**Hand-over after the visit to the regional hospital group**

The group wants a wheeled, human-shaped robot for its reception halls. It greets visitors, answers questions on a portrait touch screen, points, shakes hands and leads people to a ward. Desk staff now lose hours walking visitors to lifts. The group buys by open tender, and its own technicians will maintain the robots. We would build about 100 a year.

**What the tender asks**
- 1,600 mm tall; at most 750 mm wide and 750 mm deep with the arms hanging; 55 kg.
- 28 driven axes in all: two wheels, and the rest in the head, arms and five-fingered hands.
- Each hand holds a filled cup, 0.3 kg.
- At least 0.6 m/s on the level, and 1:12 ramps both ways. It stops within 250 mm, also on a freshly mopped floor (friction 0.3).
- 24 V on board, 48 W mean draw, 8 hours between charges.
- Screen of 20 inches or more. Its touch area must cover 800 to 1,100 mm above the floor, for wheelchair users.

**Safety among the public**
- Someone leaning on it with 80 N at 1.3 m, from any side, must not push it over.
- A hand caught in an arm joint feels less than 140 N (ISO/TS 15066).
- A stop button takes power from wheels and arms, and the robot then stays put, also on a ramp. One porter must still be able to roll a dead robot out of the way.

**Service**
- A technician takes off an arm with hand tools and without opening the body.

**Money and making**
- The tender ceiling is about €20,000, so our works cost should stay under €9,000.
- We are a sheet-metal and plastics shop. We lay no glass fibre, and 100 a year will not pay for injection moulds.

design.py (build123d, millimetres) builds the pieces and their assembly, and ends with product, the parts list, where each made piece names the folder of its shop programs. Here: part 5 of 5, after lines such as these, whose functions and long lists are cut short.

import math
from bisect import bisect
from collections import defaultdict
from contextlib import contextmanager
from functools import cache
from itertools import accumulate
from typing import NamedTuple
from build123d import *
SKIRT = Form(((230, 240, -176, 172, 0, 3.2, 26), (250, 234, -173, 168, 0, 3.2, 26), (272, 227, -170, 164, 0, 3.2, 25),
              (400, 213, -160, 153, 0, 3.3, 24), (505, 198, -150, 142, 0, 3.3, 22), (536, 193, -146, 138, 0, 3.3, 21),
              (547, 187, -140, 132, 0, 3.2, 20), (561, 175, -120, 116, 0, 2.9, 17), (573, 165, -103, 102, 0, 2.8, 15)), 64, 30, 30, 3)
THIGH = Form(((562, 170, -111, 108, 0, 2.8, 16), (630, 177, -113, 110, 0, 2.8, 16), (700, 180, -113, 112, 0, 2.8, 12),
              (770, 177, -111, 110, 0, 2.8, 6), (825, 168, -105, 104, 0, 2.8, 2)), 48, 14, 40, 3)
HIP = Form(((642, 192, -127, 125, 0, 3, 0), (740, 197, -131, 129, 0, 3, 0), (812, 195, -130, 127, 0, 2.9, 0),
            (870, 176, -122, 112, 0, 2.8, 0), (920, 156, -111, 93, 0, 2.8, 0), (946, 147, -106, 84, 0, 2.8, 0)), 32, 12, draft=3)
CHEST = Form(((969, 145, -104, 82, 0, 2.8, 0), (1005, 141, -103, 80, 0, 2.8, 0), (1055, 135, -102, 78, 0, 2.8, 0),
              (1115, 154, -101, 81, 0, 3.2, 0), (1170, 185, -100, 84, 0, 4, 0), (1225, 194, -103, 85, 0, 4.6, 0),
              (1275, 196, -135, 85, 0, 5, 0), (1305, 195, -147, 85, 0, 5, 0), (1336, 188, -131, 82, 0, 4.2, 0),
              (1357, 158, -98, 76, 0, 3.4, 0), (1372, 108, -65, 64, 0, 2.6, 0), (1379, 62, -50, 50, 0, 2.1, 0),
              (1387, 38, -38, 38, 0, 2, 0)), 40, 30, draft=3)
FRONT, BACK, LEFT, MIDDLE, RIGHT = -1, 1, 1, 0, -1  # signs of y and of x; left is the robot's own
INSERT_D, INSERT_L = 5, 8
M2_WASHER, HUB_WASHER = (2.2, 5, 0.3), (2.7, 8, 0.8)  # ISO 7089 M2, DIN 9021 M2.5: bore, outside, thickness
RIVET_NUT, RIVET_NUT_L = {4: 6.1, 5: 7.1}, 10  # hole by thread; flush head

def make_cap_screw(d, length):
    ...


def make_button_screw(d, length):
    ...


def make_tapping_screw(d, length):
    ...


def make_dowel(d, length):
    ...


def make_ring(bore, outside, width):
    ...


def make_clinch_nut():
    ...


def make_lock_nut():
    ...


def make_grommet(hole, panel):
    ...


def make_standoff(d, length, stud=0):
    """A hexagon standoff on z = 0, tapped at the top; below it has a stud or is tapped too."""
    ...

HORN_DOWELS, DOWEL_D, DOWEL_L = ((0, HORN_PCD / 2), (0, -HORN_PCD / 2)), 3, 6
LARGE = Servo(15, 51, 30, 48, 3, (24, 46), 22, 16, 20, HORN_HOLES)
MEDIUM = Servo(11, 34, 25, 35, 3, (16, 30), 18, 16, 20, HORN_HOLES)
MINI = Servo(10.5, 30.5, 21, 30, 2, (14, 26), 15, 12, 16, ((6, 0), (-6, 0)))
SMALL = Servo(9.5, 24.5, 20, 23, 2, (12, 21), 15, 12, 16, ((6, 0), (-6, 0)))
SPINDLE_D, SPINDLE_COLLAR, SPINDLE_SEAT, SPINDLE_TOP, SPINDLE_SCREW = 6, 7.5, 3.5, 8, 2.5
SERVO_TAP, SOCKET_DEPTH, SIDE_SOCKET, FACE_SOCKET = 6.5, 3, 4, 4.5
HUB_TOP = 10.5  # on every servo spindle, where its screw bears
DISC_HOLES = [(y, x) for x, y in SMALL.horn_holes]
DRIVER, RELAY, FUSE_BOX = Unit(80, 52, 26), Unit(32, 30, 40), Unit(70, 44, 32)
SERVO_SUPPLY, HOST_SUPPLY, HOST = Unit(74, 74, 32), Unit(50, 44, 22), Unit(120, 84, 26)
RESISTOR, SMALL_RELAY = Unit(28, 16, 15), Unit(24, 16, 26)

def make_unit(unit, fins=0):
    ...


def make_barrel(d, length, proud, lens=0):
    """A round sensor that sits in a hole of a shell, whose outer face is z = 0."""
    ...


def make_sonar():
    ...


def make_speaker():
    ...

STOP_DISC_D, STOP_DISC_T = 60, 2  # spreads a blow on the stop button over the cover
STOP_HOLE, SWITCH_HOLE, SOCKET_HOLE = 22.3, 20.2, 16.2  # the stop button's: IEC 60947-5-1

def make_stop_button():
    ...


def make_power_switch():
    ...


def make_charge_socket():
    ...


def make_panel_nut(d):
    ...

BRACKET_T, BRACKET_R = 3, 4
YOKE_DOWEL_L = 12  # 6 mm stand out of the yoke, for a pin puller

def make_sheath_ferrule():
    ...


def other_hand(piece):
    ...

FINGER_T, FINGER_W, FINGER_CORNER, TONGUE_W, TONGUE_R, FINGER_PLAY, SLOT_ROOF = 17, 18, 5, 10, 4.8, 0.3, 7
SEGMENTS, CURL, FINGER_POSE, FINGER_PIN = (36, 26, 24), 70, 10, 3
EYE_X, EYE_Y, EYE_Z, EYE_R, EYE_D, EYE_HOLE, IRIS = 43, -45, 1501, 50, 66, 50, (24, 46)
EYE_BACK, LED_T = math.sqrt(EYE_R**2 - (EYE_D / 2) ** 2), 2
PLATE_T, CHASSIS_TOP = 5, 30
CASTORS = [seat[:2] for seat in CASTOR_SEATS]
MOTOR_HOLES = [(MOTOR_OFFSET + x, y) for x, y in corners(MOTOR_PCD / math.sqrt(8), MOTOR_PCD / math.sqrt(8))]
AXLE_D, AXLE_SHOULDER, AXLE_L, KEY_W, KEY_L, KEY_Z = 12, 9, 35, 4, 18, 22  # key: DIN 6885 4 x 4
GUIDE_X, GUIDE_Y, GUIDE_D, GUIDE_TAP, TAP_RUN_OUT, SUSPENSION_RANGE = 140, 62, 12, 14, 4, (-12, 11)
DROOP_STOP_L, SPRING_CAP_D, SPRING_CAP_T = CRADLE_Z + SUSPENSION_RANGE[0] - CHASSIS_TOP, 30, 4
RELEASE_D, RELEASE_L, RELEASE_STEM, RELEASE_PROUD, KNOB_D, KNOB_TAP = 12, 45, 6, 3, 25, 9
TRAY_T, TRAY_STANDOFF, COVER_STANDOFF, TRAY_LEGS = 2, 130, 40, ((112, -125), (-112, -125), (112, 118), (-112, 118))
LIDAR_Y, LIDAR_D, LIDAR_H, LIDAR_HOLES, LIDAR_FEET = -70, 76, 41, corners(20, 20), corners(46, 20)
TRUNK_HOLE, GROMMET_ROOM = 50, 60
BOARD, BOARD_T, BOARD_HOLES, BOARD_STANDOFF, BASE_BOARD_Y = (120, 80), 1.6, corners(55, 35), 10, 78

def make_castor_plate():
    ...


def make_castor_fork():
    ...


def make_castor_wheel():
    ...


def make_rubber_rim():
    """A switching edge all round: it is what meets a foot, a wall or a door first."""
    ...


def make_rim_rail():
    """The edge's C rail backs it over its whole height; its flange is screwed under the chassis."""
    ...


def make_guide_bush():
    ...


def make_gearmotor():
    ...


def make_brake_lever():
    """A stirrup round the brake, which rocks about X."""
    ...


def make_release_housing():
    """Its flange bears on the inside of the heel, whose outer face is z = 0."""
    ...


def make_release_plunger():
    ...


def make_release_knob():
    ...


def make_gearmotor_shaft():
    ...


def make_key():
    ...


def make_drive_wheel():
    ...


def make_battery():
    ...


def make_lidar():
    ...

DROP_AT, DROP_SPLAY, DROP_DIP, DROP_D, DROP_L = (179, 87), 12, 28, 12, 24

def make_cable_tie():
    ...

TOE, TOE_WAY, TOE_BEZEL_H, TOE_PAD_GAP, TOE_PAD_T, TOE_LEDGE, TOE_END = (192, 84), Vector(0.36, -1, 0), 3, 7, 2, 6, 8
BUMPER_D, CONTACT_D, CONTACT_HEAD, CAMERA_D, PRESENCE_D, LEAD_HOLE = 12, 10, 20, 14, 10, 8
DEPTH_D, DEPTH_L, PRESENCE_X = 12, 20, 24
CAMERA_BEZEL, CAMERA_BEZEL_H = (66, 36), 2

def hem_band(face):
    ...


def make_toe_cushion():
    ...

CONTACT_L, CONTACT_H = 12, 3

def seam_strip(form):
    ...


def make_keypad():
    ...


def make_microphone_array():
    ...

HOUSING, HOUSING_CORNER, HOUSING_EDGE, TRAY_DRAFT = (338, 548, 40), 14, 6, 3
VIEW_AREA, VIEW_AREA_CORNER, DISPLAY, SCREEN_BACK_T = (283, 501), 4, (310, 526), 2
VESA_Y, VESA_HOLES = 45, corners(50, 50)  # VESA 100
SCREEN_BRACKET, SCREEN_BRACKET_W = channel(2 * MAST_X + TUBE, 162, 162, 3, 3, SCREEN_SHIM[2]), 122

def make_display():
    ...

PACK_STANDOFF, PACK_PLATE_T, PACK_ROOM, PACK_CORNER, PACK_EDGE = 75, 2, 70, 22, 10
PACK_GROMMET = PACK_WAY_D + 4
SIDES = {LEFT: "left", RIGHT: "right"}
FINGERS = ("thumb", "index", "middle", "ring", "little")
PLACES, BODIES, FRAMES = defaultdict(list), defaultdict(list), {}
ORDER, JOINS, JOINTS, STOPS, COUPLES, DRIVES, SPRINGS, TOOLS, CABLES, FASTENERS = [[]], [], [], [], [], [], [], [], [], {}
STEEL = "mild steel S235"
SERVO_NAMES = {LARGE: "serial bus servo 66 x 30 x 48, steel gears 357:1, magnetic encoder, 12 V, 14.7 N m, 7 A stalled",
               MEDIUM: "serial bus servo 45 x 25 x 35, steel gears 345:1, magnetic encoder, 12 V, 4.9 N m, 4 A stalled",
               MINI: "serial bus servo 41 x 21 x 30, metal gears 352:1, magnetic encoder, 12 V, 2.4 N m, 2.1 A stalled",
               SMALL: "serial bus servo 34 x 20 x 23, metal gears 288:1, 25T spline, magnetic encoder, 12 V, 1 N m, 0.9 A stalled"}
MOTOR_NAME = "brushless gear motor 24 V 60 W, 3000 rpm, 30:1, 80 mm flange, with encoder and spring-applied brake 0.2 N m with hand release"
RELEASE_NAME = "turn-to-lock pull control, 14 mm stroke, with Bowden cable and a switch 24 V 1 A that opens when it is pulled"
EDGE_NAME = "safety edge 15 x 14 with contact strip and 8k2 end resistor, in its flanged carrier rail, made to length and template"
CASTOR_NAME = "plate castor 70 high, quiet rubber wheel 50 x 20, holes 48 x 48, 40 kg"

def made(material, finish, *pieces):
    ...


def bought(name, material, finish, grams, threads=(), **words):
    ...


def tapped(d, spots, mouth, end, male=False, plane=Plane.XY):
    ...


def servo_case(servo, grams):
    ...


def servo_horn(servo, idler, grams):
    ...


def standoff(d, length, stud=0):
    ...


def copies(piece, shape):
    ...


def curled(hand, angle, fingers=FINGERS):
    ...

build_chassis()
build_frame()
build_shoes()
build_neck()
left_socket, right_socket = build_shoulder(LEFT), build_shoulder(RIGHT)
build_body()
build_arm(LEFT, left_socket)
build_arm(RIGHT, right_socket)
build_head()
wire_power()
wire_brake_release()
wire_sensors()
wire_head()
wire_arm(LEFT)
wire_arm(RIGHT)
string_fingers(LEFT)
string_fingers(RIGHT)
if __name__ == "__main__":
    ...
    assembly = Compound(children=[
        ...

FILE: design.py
        *copies("Rivet nut M5", make_ring(5, RIVET_NUT[5], -RIVET_NUT_L)),  # Rivet nut M5
        *copies("Finger pin", make_dowel(FINGER_PIN, FINGER_W)),  # Finger pin
        *copies("Knuckle pin", make_dowel(FINGER_PIN, 36)),  # Knuckle pin
        *copies("Sheath ferrule", make_sheath_ferrule()),  # Sheath ferrule
        *copies("Clinch nut M3", make_clinch_nut()),  # Clinch nut M3
        *copies("Lock nut M6", make_lock_nut()),  # Lock nut M6
        *copies("Tray grommet", make_grommet(TRUNK_HOLE, TRAY_T)),  # Tray grommet
        *copies("Mast grommet", make_grommet(TRUNK_HOLE, PLATE_T)),  # Mast grommet
        *copies("Screen grommet", make_grommet(TRUNK_HOLE, SCREEN_BRACKET.t)),  # Screen grommet
        *copies("Pack grommet", make_grommet(PACK_GROMMET, PACK_PLATE_T)),  # Pack grommet
        *copies("Cable tie", make_cable_tie()),  # Cable tie
        *copies("Skirt left seam strip", seam_strip(SKIRT)),  # Skirt left seam strip
        *copies("Skirt right seam strip", other_hand(seam_strip(SKIRT))),  # Skirt right seam strip
        *copies("Thigh left seam strip", seam_strip(THIGH)),  # Thigh left seam strip
        *copies("Thigh right seam strip", other_hand(seam_strip(THIGH))),  # Thigh right seam strip
        *copies("Hip left seam strip", seam_strip(HIP)),  # Hip left seam strip
        *copies("Hip right seam strip", other_hand(seam_strip(HIP))),  # Hip right seam strip
        *copies("Chest left seam strip", seam_strip(CHEST)),  # Chest left seam strip
        *copies("Chest right seam strip", other_hand(seam_strip(CHEST))),  # Chest right seam strip
        *copies("Left toe cushion", make_toe_cushion()),  # Left toe cushion
        *copies("Right toe cushion", other_hand(make_toe_cushion())),  # Right toe cushion
        *copies("Stop disc", make_ring(STOP_HOLE, STOP_DISC_D, STOP_DISC_T)),  # Stop disc
        *copies("Precharge resistor", make_unit(RESISTOR)),  # Precharge resistor
        *copies("Washer M2.5", make_ring(*HUB_WASHER)),  # Washer M2.5
        *copies("Washer M2", make_ring(*M2_WASHER)),  # Washer M2
        *copies("Insert M4", make_ring(4, INSERT_D, -INSERT_L)),  # Insert M4
        *copies("Tray standoff", make_standoff(4, TRAY_STANDOFF)),  # Tray standoff
        *copies("Cover standoff", make_standoff(4, COVER_STANDOFF, 8)),  # Cover standoff
        *copies("Pack standoff", make_standoff(4, PACK_STANDOFF, 8)),  # Pack standoff
        *copies("Lid standoff", make_standoff(4, PACK_ROOM, 8)),  # Lid standoff
        *copies("Board standoff", make_standoff(3, BOARD_STANDOFF, 4)),  # Board standoff
        *copies("Castor plate", make_castor_plate()),  # Castor plate
        *copies("Castor fork", make_castor_fork()),  # Castor fork
        *copies("Castor wheel", make_castor_wheel()),  # Castor wheel
        *copies("Guide bush", make_guide_bush()),  # Guide bush
        *copies("Droop stop", make_ring(GUIDE_D + 0.2, 20, DROOP_STOP_L)),  # Droop stop
        *copies("Gearmotor", make_gearmotor()),  # Gearmotor
        *copies("Gearmotor shaft", make_gearmotor_shaft()),  # Gearmotor shaft
        *copies("Brake lever", make_brake_lever()),  # Brake lever
        *copies("Release housing", make_release_housing()),  # Release housing
        *copies("Release plunger", make_release_plunger()),  # Release plunger
        *copies("Release knob", make_release_knob()),  # Release knob
        *copies("Wheel key", make_key()),  # Wheel key
        *copies("Hub washer", make_ring(5.3, 15, 2)),  # Hub washer
        *copies("Drive wheel", make_drive_wheel()),  # Drive wheel
        *copies("Rubber rim", make_rubber_rim()),  # Rubber rim
        *copies("Rim rail", make_rim_rail()),  # Rim rail
        *copies("Hem band front", hem_band(FRONT)),  # Hem band front
        *copies("Hem band back", hem_band(BACK)),  # Hem band back
        *copies("Battery", make_battery()),  # Battery
        *copies("Motor driver", make_unit(DRIVER, 6)),  # Motor driver
        *copies("Fuse box", make_unit(FUSE_BOX)),  # Fuse box
        *copies("Stop relay", make_unit(RELAY)),  # Stop relay
        *copies("Precharge relay", make_unit(SMALL_RELAY)),  # Precharge relay
        *copies("Servo supply", make_unit(SERVO_SUPPLY, 8)),  # Servo supply
        *copies("Host supply", make_unit(HOST_SUPPLY, 5)),  # Host supply
        *copies("Host computer", make_unit(HOST, 9)),  # Host computer
        *copies("Drop sensor", make_barrel(DROP_D - 0.2, DROP_L, 0, 8)),  # Drop sensor
        *copies("Dock receiver", make_barrel(CONTACT_D - 0.2, CONTACT_L + 1, 1, 6)),  # Dock receiver
        *copies("Lidar", make_lidar()),  # Lidar
        *copies("Sonar", make_sonar()),  # Sonar
        *copies("Bumper switch", make_barrel(BUMPER_D - 0.2, 24, TOE_PAD_GAP - 0.3)),  # Bumper switch
        *copies("Presence sensor", make_barrel(PRESENCE_D - 0.2, 13, CAMERA_BEZEL_H + 1)),  # Presence sensor
        *copies("Depth camera", make_barrel(DEPTH_D - 0.2, DEPTH_L, 0, 9)),  # Depth camera
        *copies("Camera", make_barrel(CAMERA_D - 0.2, 25.5, CAMERA_BEZEL_H + 0.5, 11)),  # Camera
        *copies("Keypad", make_keypad()),  # Keypad
        *copies("Microphone array", make_microphone_array()),  # Microphone array
        *copies("Speaker", make_speaker()),  # Speaker
        *copies("Touch display", make_display()),  # Touch display
        *copies("Eye LED ring", make_ring(IRIS[0] + 1, IRIS[1] - 1, LED_T)),  # Eye LED ring
        *copies("Stop button", make_stop_button()),  # Stop button
        *copies("Power switch", make_power_switch()),  # Power switch
        *copies("Charge socket", make_charge_socket()),  # Charge socket
        *copies("Panel nut M22", make_panel_nut(22)),  # Panel nut M22
        *copies("Panel nut M20", make_panel_nut(20)),  # Panel nut M20
        *copies("Panel nut M16", make_panel_nut(16)),  # Panel nut M16
        *copies("Button screw M3x8", make_button_screw(3, 8)),  # Button screw M3x8
        *copies("Button screw M4x10", make_button_screw(4, 10)),  # Button screw M4x10
        *copies("Button screw M4x12", make_button_screw(4, 12)),  # Button screw M4x12
        *copies("Button screw M4x6", make_button_screw(4, 6)),  # Button screw M4x6
        *copies("Button screw M4x8", make_button_screw(4, 8)),  # Button screw M4x8
        *copies("Button screw M5x12", make_button_screw(5, 12)),  # Button screw M5x12
        *copies("Button screw M5x16", make_button_screw(5, 16)),  # Button screw M5x16
        *copies("Button screw M6x12", make_button_screw(6, 12)),  # Button screw M6x12
        *copies("Button screw M6x14", make_button_screw(6, 14)),  # Button screw M6x14
        *copies("Button screw M6x16", make_button_screw(6, 16)),  # Button screw M6x16
        *copies("Button screw M8x20", make_button_screw(8, 20)),  # Button screw M8x20
        *copies("Cap screw M2.5x16", make_cap_screw(2.5, 16)),  # Cap screw M2.5x16
        *copies("Cap screw M2.5x8", make_cap_screw(2.5, 8)),  # Cap screw M2.5x8
        *copies("Cap screw M2x6", make_cap_screw(2, 6)),  # Cap screw M2x6
        *copies("Cap screw M2x8", make_cap_screw(2, 8)),  # Cap screw M2x8
        *copies("Cap screw M3x6", make_cap_screw(3, 6)),  # Cap screw M3x6
        *copies("Cap screw M3x8", make_cap_screw(3, 8)),  # Cap screw M3x8
        *copies("Cap screw M4x10", make_cap_screw(4, 10)),  # Cap screw M4x10
        *copies("Cap screw M4x6", make_cap_screw(4, 6)),  # Cap screw M4x6
        *copies("Tapping screw 2.2x9.5", make_tapping_screw(2.2, 9.5)),  # Tapping screw 2.2x9.5
        *copies("Tapping screw 2.9x13", make_tapping_screw(2.9, 13)),  # Tapping screw 2.9x13
        *copies("Tapping screw 2.9x9.5", make_tapping_screw(2.9, 9.5)),  # Tapping screw 2.9x9.5
    ])
    product = {
        "name": "Hospital reception and guide robot",
        "yearly": 100,
        "pieces": {
            **made(STEEL, "black paint", "Chassis", "Castor bridge", "Motor cradle", "Mast foot", "Mast tube", "Cable rail",
                   "Shoulder strut", "Shoulder beam", "Screen bracket"),
            **made(STEEL, "zinc steel", "Tray", "Lidar bracket", "Spring cap"),
            **made("aluminium 5052-H32", "dark grey paint", "Pack plate"),
            **made("stainless steel 304", "stainless steel", "Battery tray", "Battery strap", "Arm bracket shim", "Hinge bracket shim", "Yoke shim",
                   "Screen shim"),
            **made("free-cutting steel 11SMnPb30", "blackened steel", "Deck post"),
            **made("hardened shaft steel", "steel", "Guide post"),

            **made("acetal (POM)", "black plastic", "Anti tip foot"),
            **made("spring steel", "steel", "Wheel spring", "Finger spring"),
            **made("brass C360", "nickel", "Charge contact"),
            **made("aluminium 6061-T6", "aluminium", "Wheel hub", "Swivel housing", "Swivel shaft", "Wrist gear", "Finger pulley"),
            **made("brass C360", "brass", "Wrist pinion"),
            **made("aluminium 5052-H32", "aluminium", "Arm bracket", "Hinge bracket", "Arm yoke", "Elbow yoke", "Hinge yoke", "Head plate", "Deck"),
            **made("aluminium 5052-H32", "white paint", "Screen back"),
            **made("ABS", "white paint", "Shoe cover front", "Shoe cover back", "Skirt front", "Skirt back", "Thigh front", "Thigh back", "Hip front",
                   "Hip back", "Chest front", "Chest back"),
            **made("ABS", "white paint", "Screen housing", "Pack cover"),
            **made("ABS", "white plastic", "Finger root", "Finger middle", "Finger tip"),
            **made("PA12", "white paint", "Sensor pod", "Head front", "Head back", "Shoulder cap", "Elbow cover front", "Elbow cover back"),
            **made("PA12", "white paint", "Left upper arm front", "Left upper arm back", "Right upper arm front", "Right upper arm back"),
            **made("PA12", "white paint", "Forearm shell left", "Forearm shell right", "Left palm", "Right palm", "Left hand cover", "Right hand cover"),
            **made("PA12", "grey paint", "Neck collar"),
            **made("PA12", "black paint", "Brow cap"),
            **made("PA12", "white plastic", "Skirt front lower rib", "Skirt front upper rib", "Skirt back lower rib", "Skirt back upper rib"),
            **made("PA12", "white plastic", "Thigh front lower rib", "Thigh front upper rib", "Thigh back lower rib", "Thigh back upper rib"),
            **made("PA12", "white plastic", "Hip front lower rib", "Hip front upper rib", "Hip back lower rib", "Hip back upper rib"),
            **made("PA12", "white plastic", "Chest front lower rib", "Chest front upper rib", "Chest back lower rib", "Chest back upper rib"),
            **made("PA12", "white plastic", "Left speaker ring", "Right speaker ring"),
            **made("PA12", "grey paint", "Waist band front", "Waist band back"),
            **made("PA12", "#1f6fd6 paint", "Left shoulder ring front", "Left shoulder ring back", "Right shoulder ring front",
                   "Right shoulder ring back", "Left toe bezel", "Right toe bezel"),
            **made("PA12", "white paint", "Left toe pad", "Right toe pad", "Camera bezel", "Hip border"),
            **made("PA12", "black plastic", "Keypad bezel", "Microphone bezel", "Eye"),
            **made("PA12", "white plastic", "Servo bed", "Socket holder", "Wrist fork", "Drop sensor holder"),
            **made("PA12", "#4fe0d8 plastic", "Eye diffuser"),
            **made("acrylic", "black plastic", "Visor"),
            **made("FR4", "green plastic", "Base board", "Body board"),
            "Large servo case": servo_case(LARGE, 160),
            "Large servo horn": servo_horn(LARGE, False, 10),
            "Large servo horn and idler": servo_horn(LARGE, True, 14),
            "Medium servo case": servo_case(MEDIUM, 70),
            "Medium servo horn": servo_horn(MEDIUM, False, 6),
            "Medium servo horn and idler": servo_horn(MEDIUM, True, 9),
            "Small servo case": servo_case(SMALL, 24),
            "Mini servo case": servo_case(MINI, 43),
            "Mini servo horn and idler": servo_horn(MINI, True, 5),
            "Small servo spindle": bought(SERVO_NAMES[SMALL], "steel", "steel", 3, tapped(SPINDLE_SCREW, [(0, 0)], SPINDLE_TOP, SPINDLE_TOP - SERVO_TAP)),
            "Bearing inner ring": {"bought": "BEARING 6805"},
            "Bearing outer ring": {"bought": "BEARING 6805"},
            "Shaft circlip": bought("shaft circlip DIN 471 25 x 1.2, groove 23.9 x 1.3", "spring steel", "blackened steel", 1.8, flexible=True),
            "Bore circlip": bought("bore circlip DIN 472 37 x 1.5, groove 39 x 1.6", "spring steel", "blackened steel", 3.7, flexible=True),
            "Horn dowel": {"bought": f"ISO2338 {DOWEL_D}x{DOWEL_L}"},
            "Yoke dowel": {"bought": f"ISO2338 {DOWEL_D}x{YOKE_DOWEL_L}"},
            "Hanger pin": bought("coiled spring pin ISO 8750 4 x 30", "spring steel", "blackened steel", 2),
            "Disc horn": bought("round servo horn 16 mm, 25T spline, two M2 holes", "aluminium", "aluminium", 2, tapped(2, DISC_HOLES, HUB_TOP, HUB_TOP - BRACKET_T)),
            "Arm socket": bought("panel socket with snap ears, 12 poles at 3 mm, keyed, 8.5 A crimp contacts", "PA6", "black plastic", 3),
            "Arm plug": bought("latching plug, 12 poles at 3 mm, keyed, 8.5 A crimp contacts", "PA6", "black plastic", 3),
            "Bracket bush": bought("nylon cable bush for a 16 mm hole", "PA6", "black plastic", 0.3),
            "Cable bush": bought("nylon cable bush for a 12 mm hole", "PA6", "black plastic", 0.2),
            "Rivet nut M4": bought("knurled blind rivet nut M4, flush head, as set", "steel", "zinc steel", 1.5, tapped(4, [(0, 0)], 0, -RIVET_NUT_L)),
            "Rivet nut M5": bought("knurled blind rivet nut M5, flush head, as set", "steel", "zinc steel", 1.5, tapped(5, [(0, 0)], 0, -RIVET_NUT_L)),
            "Finger pin": bought("hinge pin 3 x 18, knurled at one end", "stainless steel", "steel", 1),
            "Sheath ferrule": bought("end ferrule 3 x 5 for a 2 mm Bowden sheath", "brass", "nickel", 0.2),
            "Knuckle pin": bought("hinge pin 3 x 36, knurled at one end", "stainless steel", "steel", 2),
            "Clinch nut M3": {"bought": "CLINCH M3"},
            "Lock nut M6": {"bought": "ISO7040 M6"},
            "Tray grommet": bought("rubber grommet for a 50 mm hole, 50 x 42, 2 mm panel", "rubber", "black rubber", 9),
            "Mast grommet": bought("rubber grommet for a 50 mm hole, 50 x 42, 5 mm panel", "rubber", "black rubber", 11),
            "Screen grommet": bought("rubber grommet for a 50 mm hole, 50 x 42, 3 mm panel", "rubber", "black rubber", 9),
            "Pack grommet": bought("rubber grommet for a 64 mm hole, 64 x 56, 2 mm panel", "rubber", "black rubber", 11),
            "Cable tie": bought("cable tie 200 x 4.8", "PA6", "black plastic", 1, flexible=True),
            **{f"{shell} {side} seam strip": bought("H joining profile for 3 mm sheet, cut to length", "PVC", "white plastic", grams, flexible=True)
               for shell, grams in (("Skirt", 17), ("Thigh", 13), ("Hip", 7), ("Chest", 11)) for side in SIDES.values()},
            **{f"Hem band {face}": bought("edging strip 24 x 1.5, cut to length", "ABS", "white plastic", grams, flexible=True)
               for face, grams in (("front", 44), ("back", 35))},
            "Left toe cushion": bought("soft foam tape 6 x 4, adhesive on both faces", "foam", "dark grey plastic", 1),
            "Right toe cushion": bought("soft foam tape 6 x 4, adhesive on both faces", "foam", "dark grey plastic", 1),
            "Stop disc": bought("yellow legend disc 60 mm for a 22 mm panel hole", "aluminium", "yellow paint", 13),
            "Precharge resistor": bought("aluminium-housed resistor 22 ohm 25 W", "aluminium", "aluminium", 14),
            "Washer M2.5": bought("large washer DIN 9021 M2.5, 2.7 x 8 x 0.8", "zinc steel", "zinc steel", 0.3),
            "Washer M2": {"bought": "ISO7089 M2"},
            "Insert M4": {"bought": "INSERT M4x8"},
            "Tray standoff": standoff(4, TRAY_STANDOFF),
            "Cover standoff": standoff(4, COVER_STANDOFF, 8),
            "Pack standoff": standoff(4, PACK_STANDOFF, 8),
            "Lid standoff": standoff(4, PACK_ROOM, 8),
            "Board standoff": standoff(3, BOARD_STANDOFF, 4),
            "Castor plate": bought(CASTOR_NAME, "zinc steel", "zinc steel", 86),
            "Castor fork": bought(CASTOR_NAME, "zinc steel", "zinc steel", 93),
            "Castor wheel": bought(CASTOR_NAME, "rubber", "black rubber", 33),
            "Guide bush": bought("linear ball bush with square flange LMK12LUU, 12 x 21 x 57", "steel", "steel", 82),
            "Droop stop": bought("nylon spacer 12.2 x 20 x 12", "PA6", "black plastic", 3),
            "Gearmotor": bought(MOTOR_NAME, "aluminium", "dark grey paint", 2050, tapped(5, MOTOR_HOLES, 0, -12)),
            "Gearmotor shaft": bought(MOTOR_NAME, "steel C45", "steel", 75, tapped(5, [(0, 0)], AXLE_L, AXLE_L - 12)),
            "Brake lever": bought(MOTOR_NAME, "zinc steel", "zinc steel", 22),
            "Release housing": bought(RELEASE_NAME, "zinc", "nickel", 45),
            "Release plunger": bought(RELEASE_NAME, "stainless steel", "steel", 10,
                                      tapped(RELEASE_STEM, [(0, 0)], RELEASE_PROUD + 1, RELEASE_PROUD + 1 + KNOB_TAP, True)),
            "Release knob": bought("ball knob DIN 319 25 M6", "bakelite", "yellow plastic", 10, tapped(RELEASE_STEM, [(0, 0)], 0, KNOB_TAP + 1)),
            "Wheel key": bought("parallel key DIN 6885 A 4 x 4 x 18", "steel C45", "steel", 2),
            "Hub washer": bought("heavy washer DIN 7349 M5, 5.3 x 15 x 2", "zinc steel", "zinc steel", 2.4),
            "Drive wheel": bought("drive wheel 175 x 45, anti-slip rubber tyre on an aluminium centre, bore 30, four bolt holes", "aluminium",
                                  "black rubber", 850),
            "Rubber rim": bought(EDGE_NAME, "rubber EPDM", "black rubber", 340),
            "Rim rail": bought(EDGE_NAME, "aluminium", "black paint", 450),
            "Battery": bought("lithium battery pack 24 V 20 Ah, 30 A, hard case, two-pole plug, protection board and thermistor", "ABS", "blue plastic", 3200),
            "Motor driver": bought("brushless motor driver 24 V 10 A, Hall and encoder inputs, brake output, RS-485", "aluminium", "black paint", 140),
            "Fuse box": bought("blade fuse box 32 V, main fuse 30 A and four ways, with minus bar, charge diode and pilot terminal", "PA6", "black plastic", 90),
            "Stop relay": bought("power relay, coil 24 V, normally open contact 40 A at 30 V DC", "PA6", "black plastic", 45),
            "Precharge relay": bought("relay, coil 24 V, normally open contact 10 A at 30 V DC", "PA6", "black plastic", 18),
            "Servo supply": bought("DC converter 24 V to 12 V 30 A, with enable input", "aluminium", "aluminium", 300),
            "Host supply": bought("DC converter 24 V to 12 V 5 A", "aluminium", "aluminium", 80),
            "Host computer": bought("fanless host computer 12 V 8 W, quad-core 1.8 GHz, 2 GB, wireless, with audio amplifier", "aluminium", "aluminium", 280),
            "Drop sensor": bought("infrared time-of-flight range sensor 5 V, 12 mm barrel, 3 degree beam, 1 m, 100 Hz", "ABS", "black plastic", 5),
            "Dock receiver": bought("infrared receiver for the dock's beacon, 5 V, 10 mm", "ABS", "black plastic", 2),
            "Lidar": bought("lidar scanner 360 deg, 12 m, 5 V 2 W, 76 x 41", "ABS", "black plastic", 190, tapped(3, LIDAR_HOLES, 0, 7)),
            "Sonar": bought("ultrasonic range sensor 5 V, two transducers", "aluminium", "black paint", 9),
            "Bumper switch": bought("bumper plunger switch 12 mm, 24 V 0.5 A", "PA6", "black plastic", 5),
            "Presence sensor": bought("infrared presence sensor 5 V, 10 mm", "ABS", "light grey plastic", 2),
            "Depth camera": bought("time-of-flight depth camera 100 x 100 points, 70 x 60 degrees, 2.5 m, 20 Hz, USB 5 V, 12 mm barrel", "ABS", "black plastic", 6),
            "Camera": bought("USB camera 2 megapixel 5 V, 14 mm barrel, wide-angle lens 160 x 120 degrees", "ABS", "black plastic", 8),
            "Keypad": bought("membrane keypad 3 x 4, USB", "PET", "grey plastic", 6),
            "Microphone array": bought("four-microphone array with grille, USB 5 V", "steel", "grey paint", 12),
            "Speaker": bought("full-range loudspeaker 57 mm, 4 ohm, 3 W", "steel", "black paint", 38),
            "Touch display": bought("open-frame touch display 23 inch 1920 x 1080, 12 V 20 W, VESA 100", "glass and steel", "#141c4a paint", 3900,
                                    tapped(4, [(x, VESA_Y + y) for x, y in VESA_HOLES], SCREEN_BACK_T - HOUSING[2], SCREEN_BACK_T - HOUSING[2] + 9)),
            "Eye LED ring": bought("cyan LED ring lamp 45 mm with bus driver, 12 V 0.3 W", "FR4", "white plastic", 3),
            "Stop button": bought("emergency stop button 22 mm, 40 mm head, twist release, 2 NC", "PA6", "red plastic", 45, tapped(22, [(0, 0)], 0, -14, True)),
            "Power switch": bought("latching power switch 20 mm, 24 V 10 A", "stainless steel", "steel", 25, tapped(20, [(0, 0)], 0, -14, True)),
            "Charge socket": bought("charge socket GX16, 3 poles, 7 A", "zinc", "nickel", 12, tapped(16, [(0, 0)], 0, -11, True)),
            "Panel nut M22": bought("panel nut M22 fine", "brass", "nickel", 6, tapped(22, [(0, 0)], 0, -4)),
            "Panel nut M20": bought("panel nut M20 fine", "brass", "nickel", 6, tapped(20, [(0, 0)], 0, -4)),
            "Panel nut M16": bought("panel nut M16 fine", "brass", "nickel", 6, tapped(16, [(0, 0)], 0, -4)),
            **FASTENERS,
        },
        "bodies": BODIES,
        "joins": JOINS,
        "joints": JOINTS,
        "stops": STOPS,
        "couples": COUPLES,
        "springs": SPRINGS,
        # A full cup in the worst pose asks about 4.7 N m of the swing, 3.9 of the lift, 1.8 of the twist, 2.2 of the elbow and 0.4 of the wrist.
        "drives": DRIVES,
        "tools": TOOLS,
        "rolls": {"along": [0, -1, 0], "wheels": [["left wheel", "Drive wheel-1"], ["right wheel", "Drive wheel-2"],
                                                  *[[f"castor wheel {k}", f"Castor wheel-{k}"] for k, _ in enumerate(CASTORS, 1)]]},
        # Rails:
        #   battery, 24 V (29.4 V full) 30 A, to the fuse box; charged at 3 A through the dock contacts or the charge socket
        #   drives, 24 V 25 A: fuse box, two stop relays in series, then both motor drivers (7 A peak each) and the servo supply
        #   servos, 12 V 30 A: servo supply to the body board, where each lead has its own fuse and 10 A plug
        #   logic, 24 V 3 A: fuse box, power switch, then the host supply and the base board
        #   host, 12 V 5 A: host supply to the host computer, and on from it to the display
        #   sensors, 5 V 1 A: the base board's regulator; lidar, both cameras, presence sensor, keypad and microphones on the host
        # Wheel motors, their encoders and brakes: one motor driver each, by a 6 mm cable; the drivers take RS-485 from the base board.
        # Each servo has its own driver, encoder and stall cut-out, and no brake: without power a raised arm sinks against its gearing.
        # An arm with a cup draws 9 A at most; the supply does not carry all servos stalled at once. There are no fans.
        #   each arm, six leads: swing, lift, elbow (7 A stalled); twist (4 A); thumb and three fingers (3.6 A); little finger and wrist (3.9 A);
        #   the last four pass through the 12-pole plug in the shoulder
        #   head, three leads: turn, nod (4 A stalled); both eyes and their lamps (1.9 A)
        # Sonars, drop sensors, toe switches, safety edge and dock receiver: one 3 mm cable each to an input of the base board.
        #   Astern, and within 0.3 m of what lidar, sonars or depth camera see, the robot creeps at 0.05 m/s and stops within the edge's give.
        #   The depth camera finds feet and all else that stands 20 mm off the floor below the lidar. On mapped ramps it keeps to 0.4 m/s.
        # Speakers: the host's amplifier. The host reaches both boards by RS-485.
        # Stop button: one contact in series with the first stop relay's coil, the other with those of the second and of the precharge relay,
        #   so either contact alone isolates the drive rail. It cuts wheels, brakes and servos, not the host, and the brakes' springs stop and
        #   hold the robot. The base board reads the loop and the rail, and keeps all relays out until the stop is reset on the screen.
        #   It then tries the first and the precharge relay singly, which shows up a welded contact, closes both, and closes the second
        #   when the resistor has charged the rail. The servo supply is enabled with the second relay's coil.
        # Brake release: its switch breaks the feed of all three coils, so the robot cannot drive with its brakes held off.
        # Charger: its plug bridges the socket's third pole to minus, which holds the first stop relay out; that pole and the charger's side of
        #   the diode reach the base board by a 3 mm cable from the fuse box.
        "cables": CABLES,
        "order": ORDER[0],
        "show": [
            {"light": True, "seconds": 0.3},
            {"move": {"roll": 300}, "seconds": 1},
            {"move": {"head nod": 15, "right shoulder swing": 35, "right shoulder lift": 8, "right elbow bend": 45, "right arm twist": 8,
                      "right wrist twist": 8, "right wrist bend": 8}, "seconds": 1},
            {"move": {"head nod": 0, "right elbow bend": 30, **curled("right", 30, FINGERS[1:]), "right thumb": 10}, "seconds": 0.6},
            {"move": {"right shoulder swing": 0, "right shoulder lift": 0, "right elbow bend": 0, "right arm twist": 0, "right wrist twist": 0,
                      "right wrist bend": 0, **curled("right", 0), "head turn": 45, "left eye": 8, "right eye": 8, "left shoulder swing": 70,
                      "left shoulder lift": 35, "left arm twist": -20, "left elbow bend": 15, "left wrist twist": 45, "left wrist bend": -10,
                      "left index": -FINGER_POSE, "left thumb": 10, **curled("left", 55, FINGERS[2:])}, "seconds": 1.6},
            {"move": {"roll": 800, "head turn": 0, "left eye": 0, "right eye": 0, "left shoulder swing": 0, "left shoulder lift": 0,
                      "left arm twist": 0, "left elbow bend": 0, "left wrist twist": 0, "left wrist bend": 0, **curled("left", 0)}, "seconds": 1.6},
        ],
        "spec": {"grams": 55000, "size": [None, None, 1600], "volts": 24, "watts": 48, "run_hours": 8},
    }
